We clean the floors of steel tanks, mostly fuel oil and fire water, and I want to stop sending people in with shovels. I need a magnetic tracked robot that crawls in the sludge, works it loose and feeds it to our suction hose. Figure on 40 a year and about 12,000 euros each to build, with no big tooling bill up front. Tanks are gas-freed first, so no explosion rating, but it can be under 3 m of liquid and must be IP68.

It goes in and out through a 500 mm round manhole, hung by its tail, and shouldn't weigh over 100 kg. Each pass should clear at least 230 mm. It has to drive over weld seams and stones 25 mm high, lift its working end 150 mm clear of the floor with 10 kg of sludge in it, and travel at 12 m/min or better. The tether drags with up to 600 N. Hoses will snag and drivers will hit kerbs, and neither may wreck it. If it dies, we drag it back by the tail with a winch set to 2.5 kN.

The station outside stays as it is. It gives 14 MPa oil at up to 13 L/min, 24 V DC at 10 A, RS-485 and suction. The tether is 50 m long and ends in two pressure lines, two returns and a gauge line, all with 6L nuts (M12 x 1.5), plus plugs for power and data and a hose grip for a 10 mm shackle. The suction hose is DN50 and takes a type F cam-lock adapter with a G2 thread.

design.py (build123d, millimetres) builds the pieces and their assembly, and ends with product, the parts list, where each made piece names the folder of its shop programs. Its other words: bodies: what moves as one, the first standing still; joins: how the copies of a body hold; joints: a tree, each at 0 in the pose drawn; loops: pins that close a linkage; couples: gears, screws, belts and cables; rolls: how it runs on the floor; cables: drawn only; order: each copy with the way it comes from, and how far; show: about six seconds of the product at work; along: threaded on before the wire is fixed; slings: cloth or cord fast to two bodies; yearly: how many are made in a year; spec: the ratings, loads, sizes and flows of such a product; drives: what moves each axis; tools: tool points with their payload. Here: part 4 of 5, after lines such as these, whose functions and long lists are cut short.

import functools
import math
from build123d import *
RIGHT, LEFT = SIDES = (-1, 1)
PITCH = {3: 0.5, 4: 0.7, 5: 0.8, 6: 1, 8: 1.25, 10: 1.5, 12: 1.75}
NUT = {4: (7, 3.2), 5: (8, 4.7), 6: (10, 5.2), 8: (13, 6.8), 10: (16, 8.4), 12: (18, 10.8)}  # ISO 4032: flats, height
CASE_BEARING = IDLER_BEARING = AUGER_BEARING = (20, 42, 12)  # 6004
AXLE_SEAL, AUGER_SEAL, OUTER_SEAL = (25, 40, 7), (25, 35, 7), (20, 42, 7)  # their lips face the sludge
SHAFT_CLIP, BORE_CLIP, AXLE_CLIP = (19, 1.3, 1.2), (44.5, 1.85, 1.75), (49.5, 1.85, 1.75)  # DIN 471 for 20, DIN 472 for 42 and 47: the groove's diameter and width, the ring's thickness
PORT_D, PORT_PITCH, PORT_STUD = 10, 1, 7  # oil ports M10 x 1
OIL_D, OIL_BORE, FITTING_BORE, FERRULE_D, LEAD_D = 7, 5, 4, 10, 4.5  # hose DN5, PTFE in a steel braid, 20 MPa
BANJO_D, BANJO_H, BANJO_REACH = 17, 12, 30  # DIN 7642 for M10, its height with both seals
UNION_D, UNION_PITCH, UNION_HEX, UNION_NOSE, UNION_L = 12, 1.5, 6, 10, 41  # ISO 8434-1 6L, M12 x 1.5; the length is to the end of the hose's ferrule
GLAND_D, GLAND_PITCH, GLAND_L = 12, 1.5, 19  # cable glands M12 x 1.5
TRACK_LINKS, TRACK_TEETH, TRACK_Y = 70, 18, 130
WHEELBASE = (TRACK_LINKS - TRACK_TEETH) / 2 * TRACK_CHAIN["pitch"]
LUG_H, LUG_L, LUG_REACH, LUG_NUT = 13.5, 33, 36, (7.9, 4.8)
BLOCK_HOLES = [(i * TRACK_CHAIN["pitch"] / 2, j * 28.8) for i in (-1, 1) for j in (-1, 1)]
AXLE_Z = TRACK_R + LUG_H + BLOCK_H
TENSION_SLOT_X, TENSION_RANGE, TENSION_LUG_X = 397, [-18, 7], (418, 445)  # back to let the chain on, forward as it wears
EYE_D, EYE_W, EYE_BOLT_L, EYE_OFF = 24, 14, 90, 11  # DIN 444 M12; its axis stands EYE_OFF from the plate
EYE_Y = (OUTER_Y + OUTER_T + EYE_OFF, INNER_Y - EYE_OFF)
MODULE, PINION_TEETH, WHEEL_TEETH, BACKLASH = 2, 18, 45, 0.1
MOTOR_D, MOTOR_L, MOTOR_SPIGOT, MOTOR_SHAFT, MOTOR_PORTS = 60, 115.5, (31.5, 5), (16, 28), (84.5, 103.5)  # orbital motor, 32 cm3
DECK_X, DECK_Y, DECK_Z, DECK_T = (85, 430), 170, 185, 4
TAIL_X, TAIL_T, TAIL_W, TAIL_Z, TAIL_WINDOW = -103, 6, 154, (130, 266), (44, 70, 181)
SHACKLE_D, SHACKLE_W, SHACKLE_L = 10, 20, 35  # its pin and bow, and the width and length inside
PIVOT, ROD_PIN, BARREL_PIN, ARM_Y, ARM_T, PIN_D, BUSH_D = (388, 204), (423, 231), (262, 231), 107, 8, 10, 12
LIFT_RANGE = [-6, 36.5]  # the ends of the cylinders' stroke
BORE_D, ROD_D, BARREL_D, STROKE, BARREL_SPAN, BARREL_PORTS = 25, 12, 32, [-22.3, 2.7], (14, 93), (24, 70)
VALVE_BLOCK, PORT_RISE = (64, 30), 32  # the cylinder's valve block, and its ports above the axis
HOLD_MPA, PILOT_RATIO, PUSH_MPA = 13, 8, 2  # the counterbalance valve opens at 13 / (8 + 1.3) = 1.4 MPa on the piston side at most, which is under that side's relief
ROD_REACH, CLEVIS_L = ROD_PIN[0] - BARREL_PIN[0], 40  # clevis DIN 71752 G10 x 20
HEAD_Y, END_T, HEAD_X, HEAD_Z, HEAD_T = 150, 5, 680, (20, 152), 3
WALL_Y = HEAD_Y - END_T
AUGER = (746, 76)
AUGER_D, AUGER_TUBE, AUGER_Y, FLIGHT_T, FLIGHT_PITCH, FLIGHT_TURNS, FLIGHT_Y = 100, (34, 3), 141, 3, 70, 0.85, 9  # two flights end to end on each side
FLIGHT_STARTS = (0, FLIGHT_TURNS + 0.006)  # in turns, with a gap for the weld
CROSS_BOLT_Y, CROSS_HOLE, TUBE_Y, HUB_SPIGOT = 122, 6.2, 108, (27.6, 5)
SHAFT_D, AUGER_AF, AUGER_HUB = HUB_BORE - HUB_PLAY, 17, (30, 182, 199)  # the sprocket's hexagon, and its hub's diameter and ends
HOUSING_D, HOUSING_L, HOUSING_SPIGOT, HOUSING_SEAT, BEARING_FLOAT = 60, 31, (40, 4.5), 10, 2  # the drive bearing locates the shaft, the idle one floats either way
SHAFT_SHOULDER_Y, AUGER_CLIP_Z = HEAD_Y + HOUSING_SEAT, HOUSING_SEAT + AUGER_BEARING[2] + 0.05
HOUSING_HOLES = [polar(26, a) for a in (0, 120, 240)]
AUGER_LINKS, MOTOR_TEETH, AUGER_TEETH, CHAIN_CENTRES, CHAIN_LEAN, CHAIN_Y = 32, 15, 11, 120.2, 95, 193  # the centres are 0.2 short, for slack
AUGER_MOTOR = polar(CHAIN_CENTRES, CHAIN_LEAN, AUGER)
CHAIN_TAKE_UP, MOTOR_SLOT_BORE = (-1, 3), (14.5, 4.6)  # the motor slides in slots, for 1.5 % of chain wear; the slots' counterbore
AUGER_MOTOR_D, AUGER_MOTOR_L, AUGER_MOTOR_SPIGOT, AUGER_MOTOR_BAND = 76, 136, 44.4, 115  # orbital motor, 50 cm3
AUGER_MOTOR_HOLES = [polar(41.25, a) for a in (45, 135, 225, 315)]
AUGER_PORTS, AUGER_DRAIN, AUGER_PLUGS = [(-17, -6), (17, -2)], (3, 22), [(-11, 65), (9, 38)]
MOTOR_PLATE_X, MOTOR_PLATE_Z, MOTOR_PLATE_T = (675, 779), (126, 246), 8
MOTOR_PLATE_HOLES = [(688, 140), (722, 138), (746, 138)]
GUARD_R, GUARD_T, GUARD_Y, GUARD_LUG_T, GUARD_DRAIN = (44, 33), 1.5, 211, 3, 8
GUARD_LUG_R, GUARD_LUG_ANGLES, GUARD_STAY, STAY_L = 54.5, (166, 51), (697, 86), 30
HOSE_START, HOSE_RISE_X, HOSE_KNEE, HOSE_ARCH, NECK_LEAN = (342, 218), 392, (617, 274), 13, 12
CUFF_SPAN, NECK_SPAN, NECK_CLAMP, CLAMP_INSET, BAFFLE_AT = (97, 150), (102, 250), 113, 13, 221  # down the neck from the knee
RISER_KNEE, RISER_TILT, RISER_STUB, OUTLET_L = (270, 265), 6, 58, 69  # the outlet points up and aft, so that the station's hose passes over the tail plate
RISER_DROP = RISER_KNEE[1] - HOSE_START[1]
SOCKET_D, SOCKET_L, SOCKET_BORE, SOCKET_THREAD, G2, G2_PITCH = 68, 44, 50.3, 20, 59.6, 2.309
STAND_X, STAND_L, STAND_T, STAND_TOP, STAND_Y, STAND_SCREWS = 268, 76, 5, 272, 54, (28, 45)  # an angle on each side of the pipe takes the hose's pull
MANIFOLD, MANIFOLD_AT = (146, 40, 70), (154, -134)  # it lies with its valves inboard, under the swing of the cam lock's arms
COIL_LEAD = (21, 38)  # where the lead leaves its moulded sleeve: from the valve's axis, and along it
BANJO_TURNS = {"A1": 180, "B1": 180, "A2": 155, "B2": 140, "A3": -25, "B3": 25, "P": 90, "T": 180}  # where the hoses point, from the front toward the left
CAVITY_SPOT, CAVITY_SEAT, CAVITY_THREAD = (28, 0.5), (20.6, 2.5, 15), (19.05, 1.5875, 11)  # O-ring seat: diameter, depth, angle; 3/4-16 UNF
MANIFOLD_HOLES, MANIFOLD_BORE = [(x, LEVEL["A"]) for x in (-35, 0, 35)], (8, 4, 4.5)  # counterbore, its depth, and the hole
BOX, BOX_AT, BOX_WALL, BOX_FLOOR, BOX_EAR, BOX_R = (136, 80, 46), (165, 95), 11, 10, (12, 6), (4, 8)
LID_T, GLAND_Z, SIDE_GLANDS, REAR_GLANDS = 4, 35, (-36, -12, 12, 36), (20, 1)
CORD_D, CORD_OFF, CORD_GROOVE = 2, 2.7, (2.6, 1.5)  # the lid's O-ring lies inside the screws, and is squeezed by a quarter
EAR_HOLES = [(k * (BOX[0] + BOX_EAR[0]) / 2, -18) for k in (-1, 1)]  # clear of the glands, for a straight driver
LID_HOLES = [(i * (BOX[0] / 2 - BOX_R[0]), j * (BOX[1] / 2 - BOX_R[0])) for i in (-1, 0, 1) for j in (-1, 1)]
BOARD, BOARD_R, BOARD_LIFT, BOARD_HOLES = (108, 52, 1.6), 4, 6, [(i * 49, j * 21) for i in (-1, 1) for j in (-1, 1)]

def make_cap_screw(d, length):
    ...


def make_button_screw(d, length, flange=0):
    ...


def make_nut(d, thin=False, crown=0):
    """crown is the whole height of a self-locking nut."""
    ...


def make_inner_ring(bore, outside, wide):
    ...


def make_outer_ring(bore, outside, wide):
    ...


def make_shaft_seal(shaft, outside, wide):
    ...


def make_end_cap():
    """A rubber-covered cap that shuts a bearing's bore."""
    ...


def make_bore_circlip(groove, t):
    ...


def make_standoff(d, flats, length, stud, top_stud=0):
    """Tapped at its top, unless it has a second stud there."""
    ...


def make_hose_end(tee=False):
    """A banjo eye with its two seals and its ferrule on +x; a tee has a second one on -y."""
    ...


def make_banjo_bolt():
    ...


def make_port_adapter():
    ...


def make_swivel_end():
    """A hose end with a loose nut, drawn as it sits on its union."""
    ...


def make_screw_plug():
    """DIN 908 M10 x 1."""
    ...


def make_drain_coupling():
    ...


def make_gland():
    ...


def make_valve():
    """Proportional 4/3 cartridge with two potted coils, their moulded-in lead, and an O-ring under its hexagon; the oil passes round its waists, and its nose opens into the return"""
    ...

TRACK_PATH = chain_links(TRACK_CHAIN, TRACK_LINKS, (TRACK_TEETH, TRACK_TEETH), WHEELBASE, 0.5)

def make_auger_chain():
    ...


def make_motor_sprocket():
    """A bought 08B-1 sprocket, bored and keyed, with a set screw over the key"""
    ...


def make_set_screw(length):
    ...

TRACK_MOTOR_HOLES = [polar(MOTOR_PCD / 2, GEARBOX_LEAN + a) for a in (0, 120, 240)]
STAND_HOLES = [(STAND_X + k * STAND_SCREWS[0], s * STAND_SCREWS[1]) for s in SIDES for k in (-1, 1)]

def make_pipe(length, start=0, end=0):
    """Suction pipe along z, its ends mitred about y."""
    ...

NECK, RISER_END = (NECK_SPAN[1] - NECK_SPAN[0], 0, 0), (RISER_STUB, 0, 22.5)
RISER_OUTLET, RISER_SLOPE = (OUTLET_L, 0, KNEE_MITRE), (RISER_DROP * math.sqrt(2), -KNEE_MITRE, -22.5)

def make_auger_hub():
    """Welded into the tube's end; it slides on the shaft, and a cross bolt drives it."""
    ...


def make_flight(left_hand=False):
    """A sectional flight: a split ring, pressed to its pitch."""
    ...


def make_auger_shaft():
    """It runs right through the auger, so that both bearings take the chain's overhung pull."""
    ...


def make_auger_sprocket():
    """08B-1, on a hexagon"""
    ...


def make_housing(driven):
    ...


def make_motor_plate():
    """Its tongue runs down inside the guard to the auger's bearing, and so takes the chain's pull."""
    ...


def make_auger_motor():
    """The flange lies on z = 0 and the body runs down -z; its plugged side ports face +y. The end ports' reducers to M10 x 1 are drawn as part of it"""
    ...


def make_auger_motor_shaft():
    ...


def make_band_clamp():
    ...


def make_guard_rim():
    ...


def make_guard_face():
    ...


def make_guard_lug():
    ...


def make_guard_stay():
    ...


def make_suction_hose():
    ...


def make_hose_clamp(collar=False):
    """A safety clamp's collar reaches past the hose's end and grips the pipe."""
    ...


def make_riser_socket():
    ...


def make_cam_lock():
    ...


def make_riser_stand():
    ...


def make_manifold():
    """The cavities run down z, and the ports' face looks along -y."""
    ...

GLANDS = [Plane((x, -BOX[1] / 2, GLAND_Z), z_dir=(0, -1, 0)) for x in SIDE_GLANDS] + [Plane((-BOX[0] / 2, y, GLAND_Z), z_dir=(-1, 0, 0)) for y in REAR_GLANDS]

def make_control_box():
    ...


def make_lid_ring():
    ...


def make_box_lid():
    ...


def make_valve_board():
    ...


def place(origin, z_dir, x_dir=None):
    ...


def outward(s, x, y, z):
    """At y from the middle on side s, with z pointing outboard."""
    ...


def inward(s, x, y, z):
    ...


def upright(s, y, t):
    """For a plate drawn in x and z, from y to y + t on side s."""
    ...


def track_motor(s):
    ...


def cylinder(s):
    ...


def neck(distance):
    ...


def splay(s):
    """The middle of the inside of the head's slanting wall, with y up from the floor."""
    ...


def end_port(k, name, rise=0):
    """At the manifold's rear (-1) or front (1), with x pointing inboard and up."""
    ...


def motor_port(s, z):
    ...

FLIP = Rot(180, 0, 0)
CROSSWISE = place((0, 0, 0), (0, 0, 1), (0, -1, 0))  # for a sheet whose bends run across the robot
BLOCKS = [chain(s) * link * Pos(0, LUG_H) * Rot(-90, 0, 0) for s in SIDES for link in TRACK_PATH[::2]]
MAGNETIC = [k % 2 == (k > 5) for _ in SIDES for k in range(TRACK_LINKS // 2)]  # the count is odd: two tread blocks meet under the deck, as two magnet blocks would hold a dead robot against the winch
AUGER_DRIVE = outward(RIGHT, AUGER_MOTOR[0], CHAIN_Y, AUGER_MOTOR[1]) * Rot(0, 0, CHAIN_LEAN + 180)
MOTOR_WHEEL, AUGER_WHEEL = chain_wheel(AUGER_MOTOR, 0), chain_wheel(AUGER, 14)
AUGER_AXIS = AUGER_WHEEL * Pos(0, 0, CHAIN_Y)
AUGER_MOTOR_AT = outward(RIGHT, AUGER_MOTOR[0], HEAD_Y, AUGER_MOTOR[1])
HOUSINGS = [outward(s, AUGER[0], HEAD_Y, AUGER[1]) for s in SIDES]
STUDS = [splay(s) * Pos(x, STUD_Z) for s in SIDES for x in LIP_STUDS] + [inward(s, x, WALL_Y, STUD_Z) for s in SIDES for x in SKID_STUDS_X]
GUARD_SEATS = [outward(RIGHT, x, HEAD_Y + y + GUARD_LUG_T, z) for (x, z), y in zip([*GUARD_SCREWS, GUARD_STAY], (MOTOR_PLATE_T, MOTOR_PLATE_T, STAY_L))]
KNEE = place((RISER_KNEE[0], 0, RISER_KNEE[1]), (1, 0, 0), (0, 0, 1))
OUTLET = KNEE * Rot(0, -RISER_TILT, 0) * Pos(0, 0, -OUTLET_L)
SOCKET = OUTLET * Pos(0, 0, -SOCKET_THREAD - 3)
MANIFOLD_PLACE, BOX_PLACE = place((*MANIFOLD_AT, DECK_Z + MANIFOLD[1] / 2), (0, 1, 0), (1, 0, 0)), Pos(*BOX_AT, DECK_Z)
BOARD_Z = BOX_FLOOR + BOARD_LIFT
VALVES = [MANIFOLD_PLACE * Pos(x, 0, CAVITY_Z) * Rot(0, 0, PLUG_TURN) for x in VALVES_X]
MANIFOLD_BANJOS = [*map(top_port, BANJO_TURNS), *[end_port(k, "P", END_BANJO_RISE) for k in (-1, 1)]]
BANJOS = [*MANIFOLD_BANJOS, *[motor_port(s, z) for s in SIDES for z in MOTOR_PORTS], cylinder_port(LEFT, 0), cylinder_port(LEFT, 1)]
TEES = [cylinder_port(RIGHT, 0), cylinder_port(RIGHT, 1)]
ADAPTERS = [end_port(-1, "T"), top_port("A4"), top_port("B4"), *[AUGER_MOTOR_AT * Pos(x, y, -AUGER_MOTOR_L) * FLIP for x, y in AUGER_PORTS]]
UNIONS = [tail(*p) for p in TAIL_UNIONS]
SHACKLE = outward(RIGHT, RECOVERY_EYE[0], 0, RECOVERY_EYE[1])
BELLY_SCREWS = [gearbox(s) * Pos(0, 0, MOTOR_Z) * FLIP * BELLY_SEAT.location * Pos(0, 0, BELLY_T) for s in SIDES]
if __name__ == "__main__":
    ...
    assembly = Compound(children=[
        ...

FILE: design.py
        *[at * make_auger_hub() for at in (AUGER_AXIS * FLIP, AUGER_AXIS)],  # Auger hub
        *[AUGER_AXIS * Pos(0, 0, FLIGHT_Y + turns * FLIGHT_PITCH) * Rot(0, 0, 225 + 360 * turns) * make_flight() for turns in FLIGHT_STARTS],  # Left flight
        *[AUGER_AXIS * FLIP * Pos(0, 0, FLIGHT_Y + turns * FLIGHT_PITCH) * Rot(0, 0, 135 - 360 * turns) * make_flight(left_hand=True) for turns in FLIGHT_STARTS],  # Right flight
        AUGER_AXIS * FLIP * make_auger_shaft(),  # Auger shaft-1
        *[AUGER_AXIS * place((-AUGER_TUBE[0] / 2, 0, s * CROSS_BOLT_Y), (-1, 0, 0)) * make_cap_screw(6, 45) for s in SIDES],  # Cross bolt
        *[AUGER_AXIS * place((AUGER_TUBE[0] / 2, 0, s * CROSS_BOLT_Y), (1, 0, 0)) * make_nut(6, crown=7) for s in SIDES],  # Cross nut
        HOUSINGS[0] * make_housing(True),  # Drive housing-1
        HOUSINGS[1] * make_housing(False),  # Idle housing-1
        *[at * Pos(x, y, HOUSING_L) * make_button_screw(4, 35) for at in HOUSINGS for x, y in HOUSING_HOLES],  # Housing screw
        *[at * Pos(0, 0, HOUSING_SEAT) * make_inner_ring(*AUGER_BEARING) for at in HOUSINGS],  # Auger bearing inner ring
        *[at * Pos(0, 0, HOUSING_SEAT) * make_outer_ring(*AUGER_BEARING) for at in HOUSINGS],  # Auger bearing outer ring
        *[at * Pos(0, 0, 0.2 - HOUSING_SPIGOT[1] + AUGER_SEAL[2]) * FLIP * make_shaft_seal(SHAFT_D, *AUGER_SEAL[1:]) for at in HOUSINGS],  # Auger seal
        HOUSINGS[0] * Pos(0, 0, AUGER_CLIP_Z) * make_bore_circlip(*BORE_CLIP[::2]),  # Bore circlip-1
        HOUSINGS[0] * Pos(0, 0, HOUSING_L - OUTER_SEAL[2]) * make_shaft_seal(*OUTER_SEAL),  # Stub seal-1
        HOUSINGS[1] * Pos(0, 0, HOUSING_L - OUTER_SEAL[2]) * make_end_cap(),  # End cap-1
        AUGER_WHEEL * make_auger_sprocket(),  # Auger sprocket-1
        MOTOR_WHEEL * make_motor_sprocket(),  # Motor sprocket-1
        MOTOR_WHEEL * place((20.5, 0, 14), (1, 0, 0)) * make_set_screw(5),  # Set screw-1
        AUGER_DRIVE * make_auger_chain(),  # Auger chain-1
        upright(RIGHT, HEAD_Y, MOTOR_PLATE_T) * make_motor_plate(),  # Motor plate-1
        *[outward(RIGHT, x, HEAD_Y + MOTOR_PLATE_T, z) * make_cap_screw(6, 20) for x, z in MOTOR_PLATE_HOLES],  # Motor plate screw
        *[inward(RIGHT, x, WALL_Y, z) * make_nut(6) for x, z in MOTOR_PLATE_HOLES],  # Motor plate nut
        AUGER_MOTOR_AT * make_auger_motor(),  # Auger motor-1
        MOTOR_WHEEL * Pos(0, 0, CHAIN_Y - HEAD_Y) * FLIP * make_auger_motor_shaft(),  # Auger motor shaft-1
        *[AUGER_MOTOR_AT * Pos(x, y, MOTOR_PLATE_T - MOTOR_SLOT_BORE[1]) * make_button_screw(8, 16) for x, y in AUGER_MOTOR_HOLES],  # Auger motor screw
        AUGER_MOTOR_AT * Pos(0, 0, -AUGER_MOTOR_BAND) * make_band_clamp(),  # Band clamp-1
        AUGER_MOTOR_AT * Pos(*AUGER_DRAIN, -AUGER_MOTOR_L) * FLIP * make_drain_coupling(),  # Drain coupling-1
        CROSSWISE * make_guard_rim(),  # Guard rim-1
        upright(RIGHT, GUARD_Y - GUARD_T, GUARD_T) * make_guard_face(),  # Guard face-1
        *[AUGER_MOTOR_AT * Rot(0, 0, a) * Pos(0, 0, MOTOR_PLATE_T) * make_guard_lug() for a in GUARD_LUG_ANGLES],  # Guard lug
        upright(RIGHT, HEAD_Y + STAY_L, GUARD_LUG_T) * make_guard_stay(),  # Guard stay-1
        outward(RIGHT, GUARD_STAY[0], HEAD_Y, GUARD_STAY[1]) * make_standoff(5, 8, STAY_L, 8, 12),  # Guard standoff-1
        GUARD_SEATS[0] * make_button_screw(5, 10),  # Guard screw-1
        GUARD_SEATS[1] * Pos(0, 0, 20 - MOTOR_PLATE_T - GUARD_LUG_T) * make_set_screw(20),  # Guard stud-1
        *[at * make_nut(5, crown=6.2) for at in GUARD_SEATS[1:]],  # Guard nut

        make_suction_hose(),  # Suction hose-1
        neck(NECK_CLAMP) * make_hose_clamp(),  # Hose clamp-1
        *[at * make_hose_clamp(collar=True) for at in (place((HOSE_START[0] + CLAMP_INSET, 0, HOSE_START[1]), (-1, 0, 0), (0, 1, 0)), neck(CUFF_SPAN[1] - CLAMP_INSET) * Rot(0, 0, 90))],  # Safety clamp
        place((RISER_KNEE[0] + RISER_DROP + RISER_STUB, 0, HOSE_START[1]), (-1, 0, 0), (0, 0, -1)) * make_pipe(*RISER_END),  # Riser stub-1
        KNEE * Rot(0, -45, 0) * make_pipe(*RISER_SLOPE),  # Riser slope-1
        OUTLET * make_pipe(*RISER_OUTLET),  # Riser outlet-1
        SOCKET * make_riser_socket(),  # Riser socket-1
        SOCKET * FLIP * make_cam_lock(),  # Cam lock adapter-1
        *[Pos(STAND_X, 0) * Rot(0, 0, 90 - 90 * s) * make_riser_stand() for s in SIDES],  # Riser stand
        *[Pos(x, y, DECK_Z + STAND_T) * make_cap_screw(6, 16) for x, y in STAND_HOLES],  # Stand screw
        *[Pos(x, y, DECK_Z - DECK_T) * FLIP * make_nut(6) for x, y in STAND_HOLES],  # Stand nut

        MANIFOLD_PLACE * make_manifold(),  # Manifold-1
        *[Pos(MANIFOLD_AT[0] + x, MANIFOLD_AT[1] + z, DECK_Z + MANIFOLD[1] - MANIFOLD_BORE[1]) * make_cap_screw(4, 40) for x, z in MANIFOLD_HOLES],  # Manifold screw
        *[VALVES[k] * make_valve() for k in (0, 1, 3)],  # Motor valve
        VALVES[2] * make_valve(),  # Lift valve-1
        end_port(1, "T") * make_screw_plug(),  # Gallery plug-1
        *[at * make_hose_end() for at in BANJOS],  # Hose end
        *[at * make_hose_end(tee=True) for at in TEES],  # Hose tee
        *[at * Pos(0, 0, BANJO_H) * make_banjo_bolt() for at in (*BANJOS, *TEES)],  # Banjo bolt
        *[at * make_port_adapter() for at in ADAPTERS],  # Port adapter
        *[at * make_swivel_end() for at in (*ADAPTERS, *UNIONS)],  # Swivel end
        BOX_PLACE * make_control_box(),  # Control box-1
        *[BOX_PLACE * Pos(x, y, BOX_EAR[1]) * make_cap_screw(4, 10) for x, y in EAR_HOLES],  # Box screw
        *[BOX_PLACE * at.location * make_gland() for at in GLANDS],  # Gland
        *[BOX_PLACE * Pos(x, y, BOX_FLOOR) * make_standoff(3, 5.5, BOARD_LIFT, 6) for x, y in BOARD_HOLES],  # Board standoff
        BOX_PLACE * Pos(0, 0, BOARD_Z) * make_valve_board(),  # Valve board-1
        *[BOX_PLACE * Pos(x, y, BOARD_Z + BOARD[2]) * make_cap_screw(3, 5) for x, y in BOARD_HOLES],  # Board screw
        BOX_PLACE * Pos(0, 0, BOX[2] - CORD_GROOVE[1] + CORD_D / 2) * make_lid_ring(),  # Lid ring-1
        BOX_PLACE * Pos(0, 0, BOX[2]) * make_box_lid(),  # Box lid-1
        *[BOX_PLACE * Pos(x, y, BOX[2] + LID_T) * make_cap_screw(4, 12) for x, y in LID_HOLES],  # Lid screw
    ])


# ---------------------------------------------------------------- product

def some(name, *numbers):
    return [f"{name}-{k}" for k in numbers]


def every(name, count):
    return some(name, *range(1, count + 1))


def share(s, name, count=1):
    """The copies on one side."""
    return some(name, *[k + count * (s == LEFT) for k in range(1, count + 1)])


def one(s, name):
    return share(s, name)[0]


def made(folder, material, finish):
    return {"folder": folder, "material": material, "finish": finish}


def bought(name, finish="stainless steel", material="stainless steel 304", grams=None, threads=(), **more):
    return {"bought": name, "finish": finish, "material": material, **({"grams": grams} if grams else {}), **({"threads": list(threads)} if threads else {}), **more}


def thread(male, d, start, end, pitch=None):
    point = lambda p: list(p) if isinstance(p, tuple) else [0, 0, p]
    return {"male": male, "d": d, "pitch": pitch or PITCH[d], "from": point(start), "to": point(end)}


def put(copies, way=None, travel=30):
    return {"put": copies if isinstance(copies, list) else [copies], **({"from": list(way), "travel": travel} if way else {})}


def group(name, *steps):
    return {"group": name, "steps": list(steps)}


def z_of(at):
    return tuple(round(v, 4) for v in at.z_axis.direction)


def tip(body, at, reach, way):
    """A line's end on a fitting: way 1 leaves it, way -1 enters it."""
    return [body, list((at * Pos(0, 0, reach)).position), [way * v for v in z_of(at)]]


def via(body, *points):
    return [[body, list(p[:3]), list(p[3:])] for p in points]


def banjo(at, tail=(1, 0, 0)):
    """The end of a banjo's ferrule, with z along its hose."""
    return at * place((0, 0, BANJO_H / 2), tail) * Pos(0, 0, BANJO_REACH)


def swivel(at):
    return at * Pos(0, 0, UNION_L)


def hose(start, *middle, end):
    return {"d": OIL_D, "finish": "black rubber", "through": [tip(*start, 0, 1), *[p for part in middle for p in part], tip(*end, 0, -1)]}


def lead(start, middle, gland, socket):
    return {"d": LEAD_D, "finish": "black rubber", "through": [tip("frame", start, 0, 1), *via("frame", *middle), *into_box(gland, socket)]}


def into_box(gland, socket):
    """A lead's way through a gland and down to its socket on the board."""
    at = BOX_PLACE * GLANDS[gland].location
    return [tip("frame", at, GLAND_L, -1), tip("frame", at, -BOX_WALL - 4, -1), ["frame", [BOX_AT[0] + socket[0], BOX_AT[1] + socket[1], DECK_Z + GLAND_Z - 14], [0, 0, -1]]]


NAME = {RIGHT: "right", LEFT: "left"}
UP, DOWN, FRONT, REAR, ACROSS = (0, 0, 1), (0, 0, -1), (1, 0, 0), (-1, 0, 0), (0, 1, 0)
STEEL, BRIGHT, BLACK = "stainless steel 304", "stainless steel", "blackened steel"
ALUMINIUM, MILD, ALLOY, GEAR_STEEL = "aluminium 6061-T6", "mild steel S235", "alloy steel 42CrMo4", "case-hardening steel 16MnCr5"
OIL_STUD, UNION_THREAD = thread(True, PORT_D, 0, -PORT_STUD, PORT_PITCH), thread(True, UNION_D, UNION_HEX, UNION_HEX + UNION_NOSE, UNION_PITCH)
TRACK_MOTOR_NAME = "orbital hydraulic motor 32 cm3, 40 N m, 16 MPa, shaft 16"
AUGER_MOTOR_NAME = "orbital hydraulic motor 50 cm3, 65 N m at 10 MPa, 16 MPa, shaft 25"
CYLINDER_NAME = (f"hydraulic cylinder 25/12 x 25 with a counterbalance valve on the rod side, set to {HOLD_MPA} MPa, pilot ratio {PILOT_RATIO}:1, "
                 f"a {PUSH_MPA} MPa relief from the piston side into the rod's line, and throttles, rear eye 10, rod thread M10, 16 MPa")
SHACKLE_NAME = "D shackle 10, its socket-head screw pin with locking patch, stainless, working load 6 kN"
LONG_STUB = thread(True, UNION_D, UNION_PITCH - TAIL_T, UNION_HEX + UNION_NOSE, UNION_PITCH)

BLOCK_NAMES = [f"Magnet block-{sum(MAGNETIC[:k + 1])}" if magnetic else f"Tread block-{k + 1 - sum(MAGNETIC[:k + 1])}" for k, magnetic in enumerate(MAGNETIC)]
HANGERS = ["Right rear hanger-1", "Right front hanger-1", "Left rear hanger-1", "Left front hanger-1"]
BEARINGS = {"Axle": "6005", "Case": "6004", "Pinion": "6805", "Idler": "6004", "Auger": "6004"}  # each runs in grease, behind lip seals

PIECES = {
    "Inner plate": made("inner_plate", STEEL, BRIGHT), "Outer plate": made("outer_plate", STEEL, BRIGHT), "Tension lug": made("tension_lug", STEEL, BRIGHT),
    "Spacer": made("spacer", STEEL, BRIGHT), "Rail": made("rail", "HDPE", "black plastic"), "Cross member": made("cross_member", STEEL, BRIGHT),
    "Gear case": made("gear_case", ALUMINIUM, "black paint"), "Gear cover": made("gear_cover", ALUMINIUM, "black paint"),
    "Belly guard": made("belly_guard", STEEL, BRIGHT), "Belly cheek": made("belly_cheek", STEEL, BRIGHT),
    "Pinion": made("pinion", GEAR_STEEL, "steel"), "Gear wheel": made("gear_wheel", GEAR_STEEL, "steel"),
    "Drive axle": made("drive_axle", "stainless steel 420", BRIGHT), "Drive sprocket": made("drive_sprocket", "steel C45", BLACK), "Idler": made("idler", "steel C45", BLACK),
    "Idler ring": made("idler_ring", STEEL, BRIGHT), "Idler sleeve": made("idler_sleeve", STEEL, BRIGHT), "Idler axle": made("idler_axle", "stainless steel 420", BRIGHT),
    "Block carrier": made("block_carrier", MILD, "zinc steel"), "Magnet keeper": made("magnet_keeper", MILD, "zinc steel"), "Magnet shoe": made("magnet_shoe", STEEL, BRIGHT),
    "Magnet block": made("magnet_block", "rubber NBR", "black rubber"), "Tread block": made("tread_block", "rubber NBR", "black rubber"),
    "Deck": made("deck", STEEL, BRIGHT), "Hanger ring": made("hanger_ring", STEEL, BRIGHT), "Cheek": made("cheek", STEEL, BRIGHT),
    **{name[:-2]: made(name[:-2].lower().replace(" ", "_"), STEEL, BRIGHT) for name in HANGERS},
    "Hood": made("hood", STEEL, BRIGHT), "Hood bracket": made("hood_bracket", STEEL, BRIGHT), "Nut bar": made("nut_bar", STEEL, BRIGHT), "Lamp bracket": made("lamp_bracket", STEEL, BRIGHT),
    "Tail plate": made("tail_plate", STEEL, BRIGHT), "Tail support": made("tail_support", STEEL, BRIGHT), "Tail rib": made("tail_rib", STEEL, BRIGHT),
    "Recovery eye": made("recovery_eye", STEEL, BRIGHT), "Arm": made("arm", STEEL, BRIGHT),
    "Head end": made("head_end", STEEL, BRIGHT), "Head top": made("head_top", STEEL, BRIGHT), "Head wall": made("head_wall", STEEL, BRIGHT), "Head lug": made("head_lug", STEEL, BRIGHT),
    "Scraper lip": made("scraper_lip", "rubber NBR", "black rubber"), "Lip strip": made("lip_strip", STEEL, BRIGHT), "Skid": made("skid", "acetal (POM)", "black plastic"),
    "Middle lip": made("middle_lip", "rubber NBR", "black rubber"), "Middle strip": made("middle_strip", STEEL, BRIGHT),
    "Baffle": made("baffle", MILD, "black paint"), "Neck": made("neck", MILD, "black paint"), "Neck gusset": made("neck_gusset", MILD, "black paint"),
    "Auger tube": made("auger_tube", MILD, "black paint"), "Left flight": made("left_flight", MILD, "black paint"), "Right flight": made("right_flight", MILD, "black paint"),
    "Auger hub": made("auger_hub", MILD, "black paint"), "Auger shaft": made("auger_shaft", "stainless steel 420", BRIGHT), "Auger sprocket": made("auger_sprocket", "steel C45", BLACK),
    "Drive housing": made("drive_housing", ALUMINIUM, "aluminium"), "Idle housing": made("idle_housing", ALUMINIUM, "aluminium"),
    "Motor plate": made("motor_plate", MILD, "black paint"), "Guard rim": made("guard_rim", STEEL, BRIGHT), "Guard face": made("guard_face", STEEL, BRIGHT),
    "Guard lug": made("guard_lug", STEEL, BRIGHT), "Guard stay": made("guard_stay", STEEL, BRIGHT),
    **{name: made(name.lower().replace(" ", "_"), MILD, "#c4203a paint") for name in ("Riser stub", "Riser slope", "Riser outlet", "Riser socket", "Riser stand")},
    "Manifold": made("manifold", ALUMINIUM, "black paint"), "Control box": made("control_box", ALUMINIUM, "black paint"),
    "Box lid": made("box_lid", ALUMINIUM, "black paint"), "Valve board": made("valve_board", "FR4", "green"),

    **{name: bought(size + " with locking patch") for size, names in {
        "ISO4762 M3x5": ["Board screw"], "ISO4762 M4x10": ["Block screw", "Box screw"], "ISO4762 M4x12": ["Lid screw"],
        "ISO4762 M4x40": ["Manifold screw"], "ISO4762 M5x10": ["Hood screw"], "ISO4762 M6x10": ["Belly cheek screw"], "ISO4762 M6x16 class 8.8": ["Track motor screw"], "ISO4762 M8x16": ["Eye screw"],
        "ISO4762 M6x16": ["Outer plate screw", "Inner plate screw", "Post screw", "Gearbox screw", "Stand screw"], "ISO4762 M6x20": ["Cross member screw", "Motor plate screw"], "ISO4762 M8x20": ["Head screw"],
        "ISO7380 M4x12": ["Case screw"], "ISO7380 M4x35": ["Housing screw"], "ISO7380 M5x10": ["Guard screw"], "ISO7380 M5x12": ["Baffle screw"], "ISO7380 M6x10": ["Rail peg"],
        "ISO7380 M6x12": ["Belly screw"], "ISO7380 M6x16": ["Rail screw", "Deck screw"],
        "ISO7380 M8x16": ["Sprocket screw", "Auger motor screw"], "ISO10642 M6x16": ["Sunk plate screw"], "ISO4026 M5x5": ["Set screw"], "ISO4026 M5x20": ["Guard stud"]}.items() for name in names},
    **{name: bought(size) for size, names in {
        "ISO4762 M6x45": ["Cross bolt"], "ISO7380 M5x12": ["Lamp screw"], "ISO7380 M5x20": ["Lip screw"],
        "ISO7040 M5": ["Lamp nut", "Stud nut", "Lip nut", "Guard nut"], "ISO7040 M6": ["Cross nut"], "ISO7040 M8": ["Pin nut"], "ISO4032 M6": ["Motor plate nut", "Stand nut"], "ISO4035 M10": ["Rod nut"],
        "ISO7089 M8": ["Eye washer", "Pin washer", "Head washer"], "ISO2338 4x12": ["Case dowel"]}.items() for name in names},
    "Baffle nut": bought("ISO4032 M5", "black paint", MILD),
    **{f"{name} bearing {ring} ring": {"bought": f"BEARING {size}"} for name, size in BEARINGS.items() for ring in ("inner", "outer")},
    "Hanger screw": bought("flanged button screw ISO 7380-2 M6 x 30 with locking patch, black stainless", BLACK, grams=8, threads=[thread(True, 6, 0, -30)]),
    "Tension nut": bought("all-metal self-locking nut DIN 980 V M12, stainless", grams=17, threads=[thread(False, 12, 0, NUT[12][1])]),
    "Sprocket washer": bought("hardened clamping washer DIN6340 M8, 23 x 4, zinc flake", "zinc steel", "steel C45", 11.3),
    "Skid washer": bought("large washer ISO7093 M5, 15 x 1.2", grams=1.5), "Shim ring": bought("shim ring DIN988 20 x 26 x 1", "steel", "steel C45", 1.7),  # picked from a set, for 0.1 of end play
    "Axle seal": bought("rotary shaft seal 25 x 40 x 7, type AS, nbr", "black rubber", "rubber NBR", 11.8), "Auger seal": bought("rotary shaft seal 25 x 35 x 7, type AS, nbr", "black rubber", "rubber NBR", 7.5),
    **{name: bought("rotary shaft seal 20 x 42 x 7, type AS, nbr", "black rubber", "rubber NBR", 16) for name in ("Idler seal", "Stub seal")},
    "End cap": bought("sealing end cap 42 x 7, nbr on steel", "black rubber", "rubber NBR", 12), "Lid ring": bought("O-ring 108 x 2, NBR 70, laid in a rectangular groove", "black rubber", "rubber NBR", 1.3),
    "Cover O-ring": bought("O-ring 118 x 1.5, NBR 70, laid in an oval groove", "black rubber", "rubber NBR", 0.8), "Motor O-ring": bought("ORING 54x1.5", "black rubber", "rubber NBR"),
    "Tether shackle": bought(SHACKLE_NAME, grams=95, threads=[thread(False, SHACKLE_D, -SHACKLE_W / 2, -SHACKLE_W / 2 - SHACKLE_D)]),
    "Shackle pin": bought(SHACKLE_NAME, grams=28, threads=[thread(True, SHACKLE_D, 2 - SHACKLE_W / 2, -SHACKLE_W / 2 - SHACKLE_D)]),
    "Shaft circlip": bought("shaft circlip DIN 471 20 x 1.2, groove 19 x 1.3", BLACK, "spring steel", 1.3, flexible=True),
    "Bore circlip": bought("bore circlip DIN 472 42 x 1.75, groove 44.5 x 1.85", BLACK, "spring steel", 5.4, flexible=True),
    "Axle circlip": bought("bore circlip DIN 472 47 x 1.75, groove 49.5 x 1.85", BLACK, "spring steel", 6.1, flexible=True),
    "Track motor": bought(TRACK_MOTOR_NAME, "black paint", "cast iron", 2050, [*[thread(False, 6, (x, y, 0), (x, y, 12)) for x, y in TRACK_MOTOR_HOLES],
                                                                                *[thread(False, PORT_D, (MOTOR_D / 2, 0, z), (MOTOR_D / 2 - 10, 0, z), PORT_PITCH) for z in MOTOR_PORTS]]),
    "Track motor shaft": bought(TRACK_MOTOR_NAME, "steel", ALLOY, 140),
    "Auger motor": bought(AUGER_MOTOR_NAME, "black paint", "cast iron", 4500, [*[thread(False, 8, (x, y, 0), (x, y, -15)) for x, y in AUGER_MOTOR_HOLES],
                                                                                *[thread(False, PORT_D, (x, y, -AUGER_MOTOR_L), (x, y, 10 - AUGER_MOTOR_L), PORT_PITCH) for x, y in (*AUGER_PORTS, AUGER_DRAIN)]]),
    "Auger motor shaft": bought(AUGER_MOTOR_NAME, "steel", ALLOY, 500),
    "Cylinder barrel": bought(CYLINDER_NAME, "black paint", "steel", 680, [thread(False, PORT_D, (-PORT_RISE, 0, z), (8 - PORT_RISE, 0, z), PORT_PITCH) for z in BARREL_PORTS]),
    "Cylinder rod": bought(CYLINDER_NAME, "chrome", "steel, hard chromed", 130, [thread(True, 10, ROD_REACH - CLEVIS_L + 17, ROD_REACH - CLEVIS_L - 5)]),
    "Clevis": bought("fork end DIN71752 G10 x 20, M10", grams=74, threads=[thread(False, 10, -CLEVIS_L, -20)]),
    "Pin": bought("shoulder screw 10 x 20, M8, ISO 7379, stainless", grams=26.6, threads=[thread(True, 8, -2.8, -13)]),
    "Arm bush": bought("flanged composite bush 10 x 12 x 9, flange 18", "bronze", "bronze strip with PTFE lining", 3.6),
    "Eye bolt": bought("eye bolt DIN444 M12 x 90, threaded to the eye", grams=100, threads=[thread(True, 12, -EYE_BOLT_L, -EYE_D / 2 - 1)]),
    "Track chain": bought("roller chain 12B-2, duplex, 70 pitches, K2 lugs with M4 press nuts on every outer link", BLACK, "steel", 4000,
                          [thread(False, 4, *[tuple((link * Pos(x, y, z)).position) for y in (LUG_H, LUG_H - LUG_NUT[1])]) for link in TRACK_PATH[::2] for x, z in BLOCK_HOLES]),
    "Auger chain": bought("roller chain 08B-1, simplex, 32 pitches", "steel", "steel", 280),
    "Motor sprocket": bought("sprocket 08B-1, 15 teeth, bore 25, keyway 8", "steel", "steel C45", 303, [thread(False, 5, (22.5, 0, 14), (15.8, 0, 14))]),
    "Magnet": bought("block magnet NdFeB N42, 40 x 30 x 14, nickel-plated", "nickel-plated", "neodymium magnet", 126),
    "Weld stud": bought("weld stud ISO 13918 PT M5 x 16, stainless A2", grams=2.6, threads=[thread(True, 5, 16, 1.5)]),
    "Guard standoff": bought("male-male hexagon standoff M5 x 30, studs 8 and 12, 8 across flats, stainless", grams=16, threads=[thread(True, 5, 0, -8), thread(True, 5, STAY_L, STAY_L + 12)]),
    "Board standoff": bought("brass board pillar M3, 6 high, stud 6", "brass", "brass", 1.41, [thread(True, 3, 0, -6), thread(False, 3, BOARD_LIFT, 1.5)]),
    "Band clamp": bought("T-bolt band clamp 76, stainless", grams=60), "Hose clamp": bought("two-bolt hose clamp 58 to 62, black zinc", BLACK, "steel", 102),
    "Safety clamp": bought("two-bolt safety clamp for hose 50 x 4, with collar, black zinc", BLACK, "steel", 165),
    "Suction hose": bought("corrugated suction hose DN50, 62 outside, with cuffs, NBR", "dark grey rubber", "rubber NBR", 600, flexible=True),
    "Cam lock adapter": bought("cam-lock adapter DN50, type F, G2 male, aluminium", "aluminium", "aluminium", 260, [thread(True, G2, 0, -16, G2_PITCH)]),
    "Hose end": bought("crimped banjo hose end DN5, eye 10, with two bonded seals, 20 MPa", grams=19),
    "Hose tee": bought("crimped double banjo hose end DN5, eye 10, with two bonded seals, 20 MPa", grams=26),
    "Banjo bolt": bought("banjo bolt M10 x 1, hexagon socket 6, stainless", grams=14, threads=[thread(True, PORT_D, -BANJO_H, -BANJO_H - PORT_STUD, PORT_PITCH)]),
    "Port adapter": bought("stud union ISO 8434-1 6L, M10 x 1 with seal, 31.5 MPa", grams=18, threads=[OIL_STUD, UNION_THREAD]),
    "Swivel end": bought("crimped hose end DN5 with O-ring cone and swivel nut 6L, M12 x 1.5, 20 MPa", grams=17, threads=[thread(False, UNION_D, UNION_HEX + 2, UNION_HEX + UNION_NOSE + 0.5, UNION_PITCH)]),
    **{name: bought("screw plug DIN908 M10x1 with seal, hexagon socket 5", grams=7.3, threads=[OIL_STUD]) for name in ("Gallery plug", "Grease plug")},
    "Drain coupling": bought("drain quick coupling M10 x 1, with cap", grams=95, threads=[OIL_STUD]),
    "Tail union": bought("long-stub bulkhead union, both ends ISO 8434-1 6L, M12 x 1.5, for a 6 mm wall, 31.5 MPa", "dark grey steel", grams=31, threads=[LONG_STUB]),
    "Bulkhead nut": bought("bulkhead lock nut ISO 8434-1 6L, M12 x 1.5, 17 across flats", "dark grey steel", grams=7, threads=[thread(False, UNION_D, 0, UNION_HEX, UNION_PITCH)]),
    **{name: bought(f"subsea bulkhead {kind}, keyed, long stub M12 x 1.5, IP68", BLACK, grams=42, threads=[LONG_STUB])
       for name, kind in (("Data socket", "socket for RS-485, 3 poles"), ("Power socket", "DC power inlet socket 24 V 5 A, 2 poles"))},
    "Nipple": bought("quick-connect nipple DN6, bulkhead M12 x 1.5", grams=70, threads=[thread(True, UNION_D, 0, -TAIL_T - 9, UNION_PITCH)]),
    "Nipple cap": bought("cap nut M12 x 1.5, hexagon socket", BLACK, grams=16, threads=[thread(False, UNION_D, 0, 10, UNION_PITCH)]),
    "Blanking plug": bought("blanking plug M12 x 1.5, hexagon socket", BLACK, grams=20, threads=[thread(True, UNION_D, 0, -TAIL_T, UNION_PITCH)]),
    "Gland": bought("brass cable gland M12 x 1.5, cable 3 to 6.5 mm, IP68", "nickel-plated", "brass", 15, [thread(True, GLAND_D, 0, -6, GLAND_PITCH)]),
    **{name: bought(f"proportional 4/3 cartridge valve, {spool}, cavity 08-4, 3/4-16 UNF, 21 MPa, two potted coils 22 ohm 0.7 A for 24 V with moulded-in lead, IP68 to 10 m", "#1f4f9c plastic", "steel", 420,
                    [thread(True, CAVITY_THREAD[0], -CAVITY_SEAT[1], 1 - CAVITY_THREAD[2], CAVITY_THREAD[1])])
       for name, spool in (("Motor valve", "closed centre, 8 L/min"), ("Lift valve", "A and B to tank in the centre, 1 L/min"))},
}

NUT_LEAD = PITCH[12] / 360
BODIES, JOINTS, JOINS, COUPLES, DRIVES, ORDER = {"frame": []}, [], [], [], [], []


def joint(name, kind, on, at, axis, copies, moves=None, **more):
    BODIES[moves or name] = copies
    JOINTS.append({"name": name, "type": kind, "on": on, "moves": moves or name, "at": list(at), "axis": list(axis), **more})


joint("lift", "hinge", "frame", (PIVOT[0], 0, PIVOT[1]), (0, -1, 0), moves="head", range=LIFT_RANGE, copies=[
    *[copy for name, count in {"Arm": 2, "Arm bush": 4, "Head end": 2, "Head lug": 2, "Head screw": 4, "Head washer": 4, "Weld stud": 8, "Scraper lip": 2, "Lip strip": 2, "Skid": 2, "Skid washer": 4, "Stud nut": 8,
                               "Baffle screw": 4, "Baffle nut": 4, "Housing screw": 6, "Auger bearing outer ring": 2, "Auger seal": 2, "Motor plate screw": 3, "Motor plate nut": 3, "Auger motor screw": 4,
                               "Guard lug": 2, "Guard nut": 2, "Lip screw": 2, "Lip nut": 2}.items() for copy in every(name, count)],
    *[name + "-1" for name in ("Head top", "Head wall", "Baffle", "Neck", "Neck gusset", "Drive housing", "Idle housing", "Stub seal", "Auger chain", "Motor plate", "Auger motor", "Band clamp",
                                "Drain coupling", "Guard rim", "Guard face", "Guard stay", "Guard standoff", "Guard screw", "Guard stud", "Suction hose", "Middle lip", "Middle strip", "Bore circlip", "End cap")],
    "Hose clamp-1", "Safety clamp-2", *some("Port adapter", 4, 5), *some("Swivel end", 4, 5)])
joint("auger", "hinge", "head", (AUGER[0], 0, AUGER[1]), ACROSS, [
    "Auger tube-1", "Auger shaft-1", "Auger sprocket-1", "Sprocket washer-3", "Sprocket screw-3", "Shaft circlip-5",
    *[copy for name in ("Auger hub", "Left flight", "Right flight", "Cross bolt", "Cross nut", "Auger bearing inner ring") for copy in every(name, 2)]])
joint("auger motor", "hinge", "head", (AUGER_MOTOR[0], -HEAD_Y, AUGER_MOTOR[1]), ACROSS, ["Auger motor shaft-1", "Motor sprocket-1", "Set screw-1"])
joint("shackle", "hinge", "frame", SHACKLE.position, ACROSS, ["Tether shackle-1", "Shackle pin-1"], slack=True)
COUPLES.append({"follows": "auger motor", "drive": "auger", "between": ["Motor sprocket-1", "Auger sprocket-1"], "belt": "Auger chain-1"})
DRIVES += [{"joint": "lift", "by": ["Cylinder barrel-1", "Cylinder rod-1"], "rated": 170, "peak": 240, "speed": 10},  # both pull 7.5 kN at 10 MPa, on a lever of 23 mm or more; they push 2 kN at most
           {"joint": "auger", "by": ["Auger motor-1", "Auger motor shaft-1"], "rated": 46, "peak": 64, "speed": 720}]

for s in SIDES:
    side, out, inboard = NAME[s], (0, s, 0), (0, -s, 0)
    the, all_of = functools.partial(one, s), functools.partial(share, s)
    joint(f"{side} track", "hinge", "frame", (0, s * TRACK_Y, AXLE_Z), ACROSS,
          [the(name) for name in ("Drive axle", "Gear wheel", "Shim ring", "Axle bearing inner ring", "Case bearing inner ring", "Drive sprocket", "Sprocket washer", "Sprocket screw")])
    joint(f"{side} motor", "hinge", "frame", track_motor(s).position, ACROSS, [the(name) for name in ("Track motor shaft", "Pinion", "Pinion bearing inner ring")])
    joint(f"{side} tension", "slide", "frame", (WHEELBASE, s * TRACK_Y, AXLE_Z), FRONT, moves=f"{side} idler axle", range=TENSION_RANGE,
          copies=[the("Idler axle"), the("Idler ring"), *[copy for name in ("Idler bearing inner ring", "Shaft circlip", "Idler sleeve", "Eye bolt", "Eye washer", "Eye screw") for copy in all_of(name, 2)]])
    joint(f"{side} idler", "hinge", f"{side} idler axle", (WHEELBASE, s * TRACK_Y, AXLE_Z), ACROSS, [the("Idler"), *all_of("Idler bearing outer ring", 2), *all_of("Idler seal", 2)])
    nuts, bolts = all_of("Tension nut", 2), all_of("Eye bolt", 2)
    for k, which in enumerate(("outer", "inner")):  # each nut turns between two lugs, and the chain's pull keeps it on the rear one
        joint(f"{side} {which} nut", "hinge", "frame", (TENSION_LUG_X[0], s * EYE_Y[k], AXLE_Z), FRONT, [nuts[k]], range=[-end / NUT_LEAD for end in TENSION_RANGE[::-1]])
    COUPLES += [{"follows": f"{side} tension", "drive": f"{side} outer nut", "ratio": -NUT_LEAD, "between": [bolts[0], nuts[0]]},  # both nuts are set alike, one after the other
                {"follows": f"{side} inner nut", "drive": f"{side} tension", "ratio": -1 / NUT_LEAD, "between": [nuts[1], bolts[1]]}]
    ends, banjo_bolts = (every("Hose tee", 2), some("Banjo bolt", 17, 18)) if s == RIGHT else (some("Hose end", 15, 16), some("Banjo bolt", 15, 16))
    joint(f"{side} cylinder", "hinge", "frame", cylinder(s).position, ACROSS, moves=f"{side} barrel", range=[-8, 3],
          copies=[the("Cylinder barrel"), *ends, *banjo_bolts])
    joint(f"{side} stroke", "slide", f"{side} barrel", cylinder(s).position, FRONT, moves=f"{side} rod", range=STROKE,
          copies=[the("Cylinder rod"), the("Rod nut"), the("Clevis"), *[all_of(name, 3)[2] for name in ("Pin", "Pin washer", "Pin nut")]])
    COUPLES += [{"follows": f"{side} motor", "drive": f"{side} track", "ratio": -WHEEL_TEETH / PINION_TEETH, "between": [the("Pinion"), the("Gear wheel")]},
                {"follows": f"{side} idler", "drive": f"{side} track", "between": [the("Idler"), the("Drive sprocket")], "belt": the("Track chain")}]
    DRIVES.append({"joint": f"{side} track", "by": [the("Track motor"), the("Track motor shaft")], "rated": 95, "peak": 135, "speed": 260})
    lugs, spacers = all_of("Tension lug", 4), all_of("Spacer", 8)
    housing, flights = "Drive housing-1" if s == RIGHT else "Idle housing-1", every(f"{side.title()} flight", 2)
    JOINS += [*[[lug, the("Outer plate" if k < 2 else "Inner plate"), "weld"] for k, lug in enumerate(lugs)],
              *[[dowel, the("Gear case"), "press"] for dowel in all_of("Case dowel", 2)],
              *[[the(a), the(b), "press"] for a, b in (("Axle seal", "Gear cover"), ("Axle bearing inner ring", "Drive axle"), ("Case bearing inner ring", "Drive axle"), ("Pinion bearing inner ring", "Pinion"))],
              *[[ring, the("Idler"), "press"] for ring in all_of("Idler bearing outer ring", 2) + all_of("Idler seal", 2)], [the("Auger seal"), housing, "press"],
              [the("Auger bearing inner ring"), "Auger shaft-1", "press"], *[[bush, the("Arm"), "press"] for bush in all_of("Arm bush", 2)],
              *[[the("Tail rib"), on, "weld"] for on in ("Tail support-1", "Deck-1", "Tail plate-1")], [the("Belly cheek"), "Belly guard-1", "weld"],
              [the("Head end"), "Head wall-1", "weld"], [the("Head end"), "Head top-1", "weld"], [the("Head lug"), "Head wall-1", "weld"],
              [the("Guard lug"), "Guard rim-1", "weld"], *[[copy, "Auger tube-1", "weld"] for copy in (the("Auger hub"), *flights)], [flights[1], the("Auger hub"), "weld"],
              *[[the("Riser stand"), pipe, "weld"] for pipe in ("Riser outlet-1", "Riser slope-1")]]
    rings = lambda name, k=0, count=1: [all_of(f"{name} bearing {ring} ring", count)[k] for ring in ("inner", "outer")]
    both_ways = lambda names, travel: [put(all_of(name, 2)[k], way, travel) for name in names for k, way in enumerate((out, inboard))]
    ORDER += [
        group(f"{side} axle", put(the("Drive axle")), put(rings("Axle"), out, 60)),
        group(f"{side} pinion", put(the("Pinion")), put(rings("Pinion"), out)),
        group(f"{side} cover", put(the("Gear cover")), put(f"@{side} axle", inboard, 65), put(the("Axle circlip"), inboard, 45), put(the("Axle seal"), out, 40),
              put(f"@{side} pinion", inboard), put(the("Gear wheel"), inboard), put(the("Shim ring"), inboard), put(rings("Case"), inboard)),
        group(f"{side} gearbox", put(the("Gear case")), put(the("Motor O-ring"), inboard), put([the("Track motor"), the("Track motor shaft")], inboard, 45), put(all_of("Track motor screw", 3), out, 50),
              put(all_of("Case dowel", 2), out), put(the("Cover O-ring"), out), put(f"@{side} cover", out, 45), put(all_of("Case screw", 7), out),
              put(all_of("Grease plug", 2), inboard, 12)),
        group(f"{side} outer plate", put(the("Outer plate")), put(lugs[:2], out)),
        group(f"{side} idler", put(the("Idler")), put(rings("Idler", 0, 2), out), put(the("Idler ring"), inboard), put(rings("Idler", 1, 2), inboard), put(the("Idler axle"), out, 80),
              *both_ways(("Shaft circlip", "Idler seal", "Idler sleeve", "Eye bolt", "Eye washer", "Eye screw"), 45)),
        group(f"{side} frame", put(the("Inner plate")), put(lugs[2:], inboard), put(spacers, out), put(all_of("Sunk plate screw", 2) + all_of("Inner plate screw", 2), inboard),
              put(f"@{side} gearbox", inboard, 70), put(all_of("Gearbox screw", 6), out), put(the("Drive sprocket"), out, 45), put(the("Sprocket washer"), out),
              put(the("Sprocket screw"), out), put(all_of("Rail", 2), out, 60), put(f"@{side} outer plate", out), put([*all_of("Outer plate screw", 4), *all_of("Rail screw", 2), the("Rail peg")], out),
              *both_ways(["Tension nut"], 30), put(f"@{side} idler", FRONT, 130)),
        group(f"{side} arm", put(the("Arm")), put(all_of("Arm bush", 2), out)),
        group(f"{side} cylinder", put([the("Cylinder barrel"), the("Cylinder rod")]), put(the("Rod nut"), FRONT), put(the("Clevis"), FRONT)),
        group(f"{side} housing", put(housing), put(the("Auger seal"), inboard))]

# TIG welds, but the studs, which are stud-welded
JOINS += [*[[copy, "Deck-1", "weld"] for copy in (*HANGERS, *every("Cheek", 4), *every("Hood bracket", 4), *every("Stand nut", 4), "Tail support-1")],
          *[[copy, "Tail support-1", "weld"] for copy in ("Tail plate-1", "Recovery eye-1")], *[[bar, "Hood-1", "weld"] for bar in every("Nut bar", 4)],
          *[[f"Weld stud-{k + 1}", "Head wall-1" if k < 4 else f"Head end-{k // 2 - 1}", "weld"] for k in range(len(STUDS))], ["Stub seal-1", "Drive housing-1", "press"], ["End cap-1", "Idle housing-1", "press"],
          *[[copy, "Baffle-1", "weld"] for copy in ("Neck-1", "Neck gusset-1", *every("Baffle nut", 4))], ["Neck gusset-1", "Neck-1", "weld"],
          ["Guard face-1", "Guard rim-1", "weld"], ["Guard stay-1", "Guard rim-1", "weld"], ["Riser socket-1", "Riser outlet-1", "weld"], *[[pipe, "Riser slope-1", "weld"] for pipe in ("Riser outlet-1", "Riser stub-1")],
          *[[clamp, "Suction hose-1", "clamp"] for clamp in ("Hose clamp-1", *every("Safety clamp", 2))], ["Safety clamp-1", "Riser stub-1", "clamp"], ["Safety clamp-2", "Neck-1", "clamp"], ["Band clamp-1", "Auger motor-1", "clamp"]]

# A tread block is vulcanised onto its carrier, a magnet block onto its shoe. The magnet, which would not bear that heat, is potted in epoxy from the back afterwards, under its keeper
for k, block in enumerate(BLOCK_NAMES):
    way, number = z_of(BLOCKS[k]), block.split("-")[1]
    insert, *potted = [f"{name}-{number}" for name in (("Magnet shoe", "Magnet", "Magnet keeper") if MAGNETIC[k] else ("Block carrier",))]
    JOINS += [[block, insert, "overmould"], *[[copy, on, "glue"] for copy, on in zip(potted, (insert, *potted))]]
    ORDER.append(group(f"block {k + 1}", put(insert), put(block, way, 25), *[put(copy, [-v for v in way], 25) for copy in potted]))


def block_steps():
    """The blocks that face one way are screwed on together."""
    steps = []
    for way in dict.fromkeys(map(z_of, BLOCKS)):
        row = [k for k, at in enumerate(BLOCKS) if z_of(at) == way]
        steps += [*[put(f"@block {k + 1}", way, 25) for k in row], put(some("Block screw", *[4 * k + j for k in row for j in (1, 2, 3, 4)]), way, 32)]
    return steps


def banjo_steps(numbers, way, travel=25):
    return [put(some(name, *numbers), way, travel) for name in ("Hose end", "Banjo bolt")]


TO_RIGHT, TO_LEFT, UP_NECK, UP_OUTLET = (0, -1, 0), ACROSS, [-v for v in z_of(neck(0))], [-v for v in z_of(OUTLET)]
BOLT_WAY = tuple(AUGER_AXIS.x_axis.direction)
ORDER += [
    group("deck", put("Deck-1"), put(HANGERS[:2], TO_RIGHT), put(HANGERS[2:], TO_LEFT), *[put(cheek, UP) for cheek in every("Cheek", 4)], put(every("Hood bracket", 4), UP),
          put(every("Stand nut", 4), DOWN), put(every("Tail rib", 2), DOWN), put("Tail support-1", DOWN, 60), put("Tail plate-1", REAR), put("Recovery eye-1", DOWN)),
    group("neck", put("Baffle-1"), put(every("Baffle nut", 4), FRONT, 10), put("Neck gusset-1", UP, 50), put("Neck-1", UP_NECK)),
    group("auger", put("Auger tube-1"), *[put(copy, (0, s, 0), 145) for s in SIDES for copy in (one(s, "Auger hub"), *every(f"{NAME[s].title()} flight", 2))]),
    group("guard", put("Guard rim-1"), put("Guard face-1", TO_RIGHT), put(every("Guard lug", 2), TO_LEFT), put("Guard stay-1", REAR)),
    group("auger motor", put(["Auger motor-1", "Auger motor shaft-1"]), put("Motor plate-1", TO_RIGHT, 55), put([*every("Auger motor screw", 4), "Guard stud-1"], TO_RIGHT),
          put("Band clamp-1", TO_LEFT, 45), put(["Drain coupling-1", *some("Port adapter", 4, 5)], TO_LEFT)),
    group("suction hose", put("Suction hose-1"), put("Safety clamp-1", REAR), *[put(clamp, z_of(neck(0)), 60) for clamp in ("Hose clamp-1", "Safety clamp-2")]),
    group("head", put("Head wall-1"), put("Head end-1", TO_RIGHT), put("Head end-2", TO_LEFT), put("Head top-1", UP), put(every("Head lug", 2), REAR),
          *[put(some("Weld stud", k + 1, k + 2), z_of(STUDS[k]), 20) for k in (0, 2, 4, 6)],
          {"put": ["@neck"], "path": [[8, 0, 0], [0, 0, -170]]}, put(every("Baffle screw", 4), REAR),
          put("Middle lip-1", DOWN, 40), put("Middle strip-1", DOWN, 40), put(every("Lip screw", 2), REAR), {"put": every("Lip nut", 2), "path": [[11, 0, 0], [0, 0, -40]]},
          *[put(copies, z_of(splay(s)), 18) for s in SIDES for copies in (one(s, "Scraper lip"), one(s, "Lip strip"), share(s, "Stud nut", 2))],
          *[put(copies, (0, -s, 0), 18) for s in SIDES for copies in (one(s, "Skid"), share(s, "Skid washer", 2), some("Stud nut", 6 + s, 7 + s))],
          put("@auger motor", UP, 120), put(every("Motor plate screw", 3), TO_RIGHT), put(every("Motor plate nut", 3), TO_LEFT, 10),
          put("@auger", (1, 0, -0.1), 130), put("Auger shaft-1", TO_RIGHT, 380), put(every("Cross bolt", 2), [-v for v in BOLT_WAY], 90), {"put": every("Cross nut", 2), "path": [[14 * v for v in BOLT_WAY], [0, 0, -60]]},
          *[put(copies, (0, s, 0), 60) for s in SIDES for copies in (f"@{NAME[s]} housing", share(s, "Housing screw", 3), [one(s, f"Auger bearing {ring} ring") for ring in ("inner", "outer")])],
          put("End cap-1", TO_LEFT), *[put(copy, TO_RIGHT, 40) for copy in ("Shaft circlip-5", "Bore circlip-1", "Stub seal-1", "Auger sprocket-1", "Sprocket washer-3", "Sprocket screw-3", "Motor sprocket-1")],
          put("Set screw-1", tuple(MOTOR_WHEEL.x_axis.direction), 12), {"put": ["Auger chain-1"], "in_place": "wound"},
          put("Guard standoff-1", TO_RIGHT), put("@guard", TO_RIGHT, 60), put(["Guard screw-1", *every("Guard nut", 2)], TO_RIGHT, 15), put("@suction hose", UP_NECK, 75)),
    group("riser", put("Riser slope-1"), put("Riser outlet-1", UP_OUTLET), put("Riser stub-1", FRONT), put("Riser socket-1", UP_OUTLET), *[put(one(s, "Riser stand"), (0, s, 0)) for s in SIDES],
          put("Cam lock adapter-1", UP_OUTLET)),
    group("manifold", put("Manifold-1"), put("Gallery plug-1", FRONT, 8), *banjo_steps([10], FRONT), put("Port adapter-1", REAR, 8), put(some("Port adapter", 2, 3), UP, 8), put([*every("Motor valve", 3), "Lift valve-1"], TO_LEFT, 62)),
    group("control box", put("Control box-1"), put(every("Gland", 4), TO_RIGHT, 12), put(some("Gland", 5, 6), REAR, 12), put(every("Board standoff", 4), UP, 45),
          put("Valve board-1", UP, 40), put(every("Board screw", 4), UP, 40)),
    group("hood", put("Hood-1"), put(every("Nut bar", 4), DOWN), put("Lamp bracket-1", TO_LEFT, 60), put(every("Lamp screw", 2), TO_LEFT), put(every("Lamp nut", 2), TO_RIGHT)),
    group("belly guard", put("Belly guard-1"), *[put(one(s, "Belly cheek"), (0, s, 0)) for s in SIDES]),
    group("rear cross member", put("Cross member-1"), put(some("Spacer", 17, 18), UP), put(some("Post screw", 1, 2), DOWN)),
    group("front cross member", put("Cross member-2"), put(some("Spacer", 19, 20), UP), put(some("Post screw", 3, 4), DOWN)),
    put("@right frame"), put("@rear cross member", TO_LEFT), put("@front cross member", TO_LEFT), put(share(RIGHT, "Cross member screw", 4), TO_LEFT), put("@left frame", TO_LEFT, 130), put(share(LEFT, "Cross member screw", 4), TO_RIGHT),
    *banjo_steps(range(11, 15), z_of(motor_port(LEFT, 0))),
    put("@belly guard", DOWN, 110), *[put(share(s, "Belly cheek screw", 2), (0, -s, 0), 15) for s in SIDES], put(every("Belly screw", 2), z_of(BELLY_SCREWS[0]), 15),
    {"put": every("Track chain", 2), "in_place": "wound"}, *block_steps(),
    put("@deck", UP, 120), put(every("Deck screw", 4), UP),
    *[{"put": share(s, "Hanger ring", 2), "path": [[-50, 0, 0], [0, s * 25, 0]]} for s in SIDES], *[put(share(s, "Hanger screw", 2), (0, s, 0), 35) for s in SIDES],
    put([*every("Tail union", 5), "Data socket-1", "Power socket-1"], REAR, 50), put([*every("Bulkhead nut", 7), "Blanking plug-1"], FRONT, 45), put("Nipple-1", REAR), put("Nipple cap-1", FRONT),
    put("Tether shackle-1", DOWN, 40), put("Shackle pin-1", TO_RIGHT, 45),
    put("@manifold", UP, 80), put(every("Manifold screw", 3), UP, 70), *banjo_steps(range(1, 9), UP), *banjo_steps([9], REAR),
    put("Swivel end-1", REAR, 12), put(some("Swivel end", 2, 3), UP, 12), put(some("Swivel end", *range(6, 11)), FRONT, 12),
    *[step for s in SIDES for step in (put(f"@{NAME[s]} arm", UP, 40), put(f"@{NAME[s]} cylinder", UP, 45), put(share(s, "Pin", 3), (0, s, 0), 36),
                                       put(share(s, "Pin washer", 3), (0, -s, 0), 20), put(share(s, "Pin nut", 3), (0, -s, 0), 20))],
    *banjo_steps((15, 16), UP), put(every("Hose tee", 2), UP), put(some("Banjo bolt", 17, 18), UP),
    put("@riser", UP, 110), put(every("Stand screw", 4), UP, 22),
    put("@head", FRONT, 60), *[put(share(s, name, 2), (0, s, 0), 25) for s in SIDES for name in ("Head washer", "Head screw")], put(some("Swivel end", 4, 5), TO_LEFT, 12),
    put("@control box", UP, 150), put(every("Box screw", 2), UP, 50), put("Lid ring-1", UP), put("Box lid-1", UP), put(every("Lid screw", 6), UP),
    put("@hood", UP, 180), *[put(share(s, "Hood screw", 2), (0, s, 0), 15) for s in SIDES]]

# Supply. Oil, VG22: 14 MPa and up to 13 L/min from the station's pressure-compensated pump, in two pressure lines and two returns, with a gauge line back to the station.
# At 20 C, 50 m of DN12 tether lose 0.9 MPa, the DN5 hoses and their fittings 0.9 and a valve 1, which leaves the motors their rated 10; a stalled drive gets all 14, which is its peak.
# Rail 24 V, 2.8 A: the station's 10 A supply, stop button, power socket in the tail, J1, slow fuse 4 A, MOSFET Q9 against swapped poles. Rails 5 V and 3.3 V, 0.1 A: on the valve board.
# The station's stop button opens the 24 V line and stops the pump; the spools spring to their centres, which stops the motors, and the counterbalance valves hold the head.
# Left track motor: Motor valve-1, drivers Q1 and Q2, lead at J3, fuse F2. Right track motor: Motor valve-2, Q3 and Q4, J4, F3. Auger motor: Motor valve-3, Q7 and Q8, J6, F5.
# Both lift cylinders: Lift valve-1, Q5 and Q6, J5, F4; held at "down", their reliefs let the head float on its skids.
# A head that is driven into a kerb lifts its counterbalance valves at 13 MPa, under the cylinders' 16, and sinks onto its skids; the oil leaves through the lift valve's open centre.
# A coil takes 0.7 A, four at most at a time; a shunt under each valve's drivers lets the controller hold that current. Each valve has a fast 1 A fuse, so that a cut lead stops no other drive.
# Commands and the board's tilt sensor: RS-485, data socket in the tail, J2 with its TVS array. There is no brake, encoder or fan.
ON_MANIFOLD = {name: ("frame", banjo(at)) for name, at in zip([*BANJO_TURNS, "rear P", "front P"], MANIFOLD_BANJOS)}
ON_TAIL = [("frame", swivel(at)) for at in UNIONS]
ON_MOTOR = {s: [("frame", banjo(motor_port(s, z))) for z in MOTOR_PORTS] for s in SIDES}
PLUGS = [at * place((0, *COIL_LEAD), ACROSS) for at in VALVES]
CABLES = [
    *[hose(ON_TAIL[k], way, end=end) for k, (way, end) in enumerate([
        (via("frame", (-7, 38, 221, 1, -0.5, -0.3), (59, 23, 211, 1, 0.5, -0.1), (166, 26, 194, 1, -0.1, 0.1), (213, 15, 217, 0.8, -1, 0.9), (224, -28, 229, 0.2, -1, 0)), ON_MANIFOLD["front P"]),
        (via("frame", (32, -10, 227, 1, -0.5, -0.1)), ON_MANIFOLD["rear P"]),
        (via("frame", (20, -10, 252, 1, -0.3, -0.1), (81, -24, 244, 1, -0.1, -0.2), (136, -33, 234, 1, -0.6, -0.2)), ON_MANIFOLD["P"]),
        (via("frame", (-12, -79, 206, 0.6, -1, 0)), ("frame", swivel(ADAPTERS[0]))),
        (via("frame", (18, -94, 212, 1, -0.7, 0.6)), ON_MANIFOLD["T"])])],
    hose(ON_MANIFOLD["A1"], via("frame", (49, -103, 222, -0.9, 0.5, -0.9), (42, -93, 202, 0.1, 0.4, -0.8), (61, -82, 179, 1, 0.2, -0.4)), end=ON_MOTOR[LEFT][1]),
    hose(ON_MANIFOLD["B1"], via("frame", (48, -78, 220, -0.9, 0.2, -1.1), (43, -73, 195, 0.3, 0.2, -1), (62, -65, 176, 1.4, 0.5, -0.4)), end=ON_MOTOR[LEFT][0]),
    hose(ON_MANIFOLD["A2"], via("frame", (50, -95, 236, -1, 0.4, 0.2), (28, -58, 242, 0, 1, 0), (52, 32, 214, 0.5, 1, -0.8), (88, 78, 150, 0.3, 0.2, -1)), end=ON_MOTOR[RIGHT][1]),
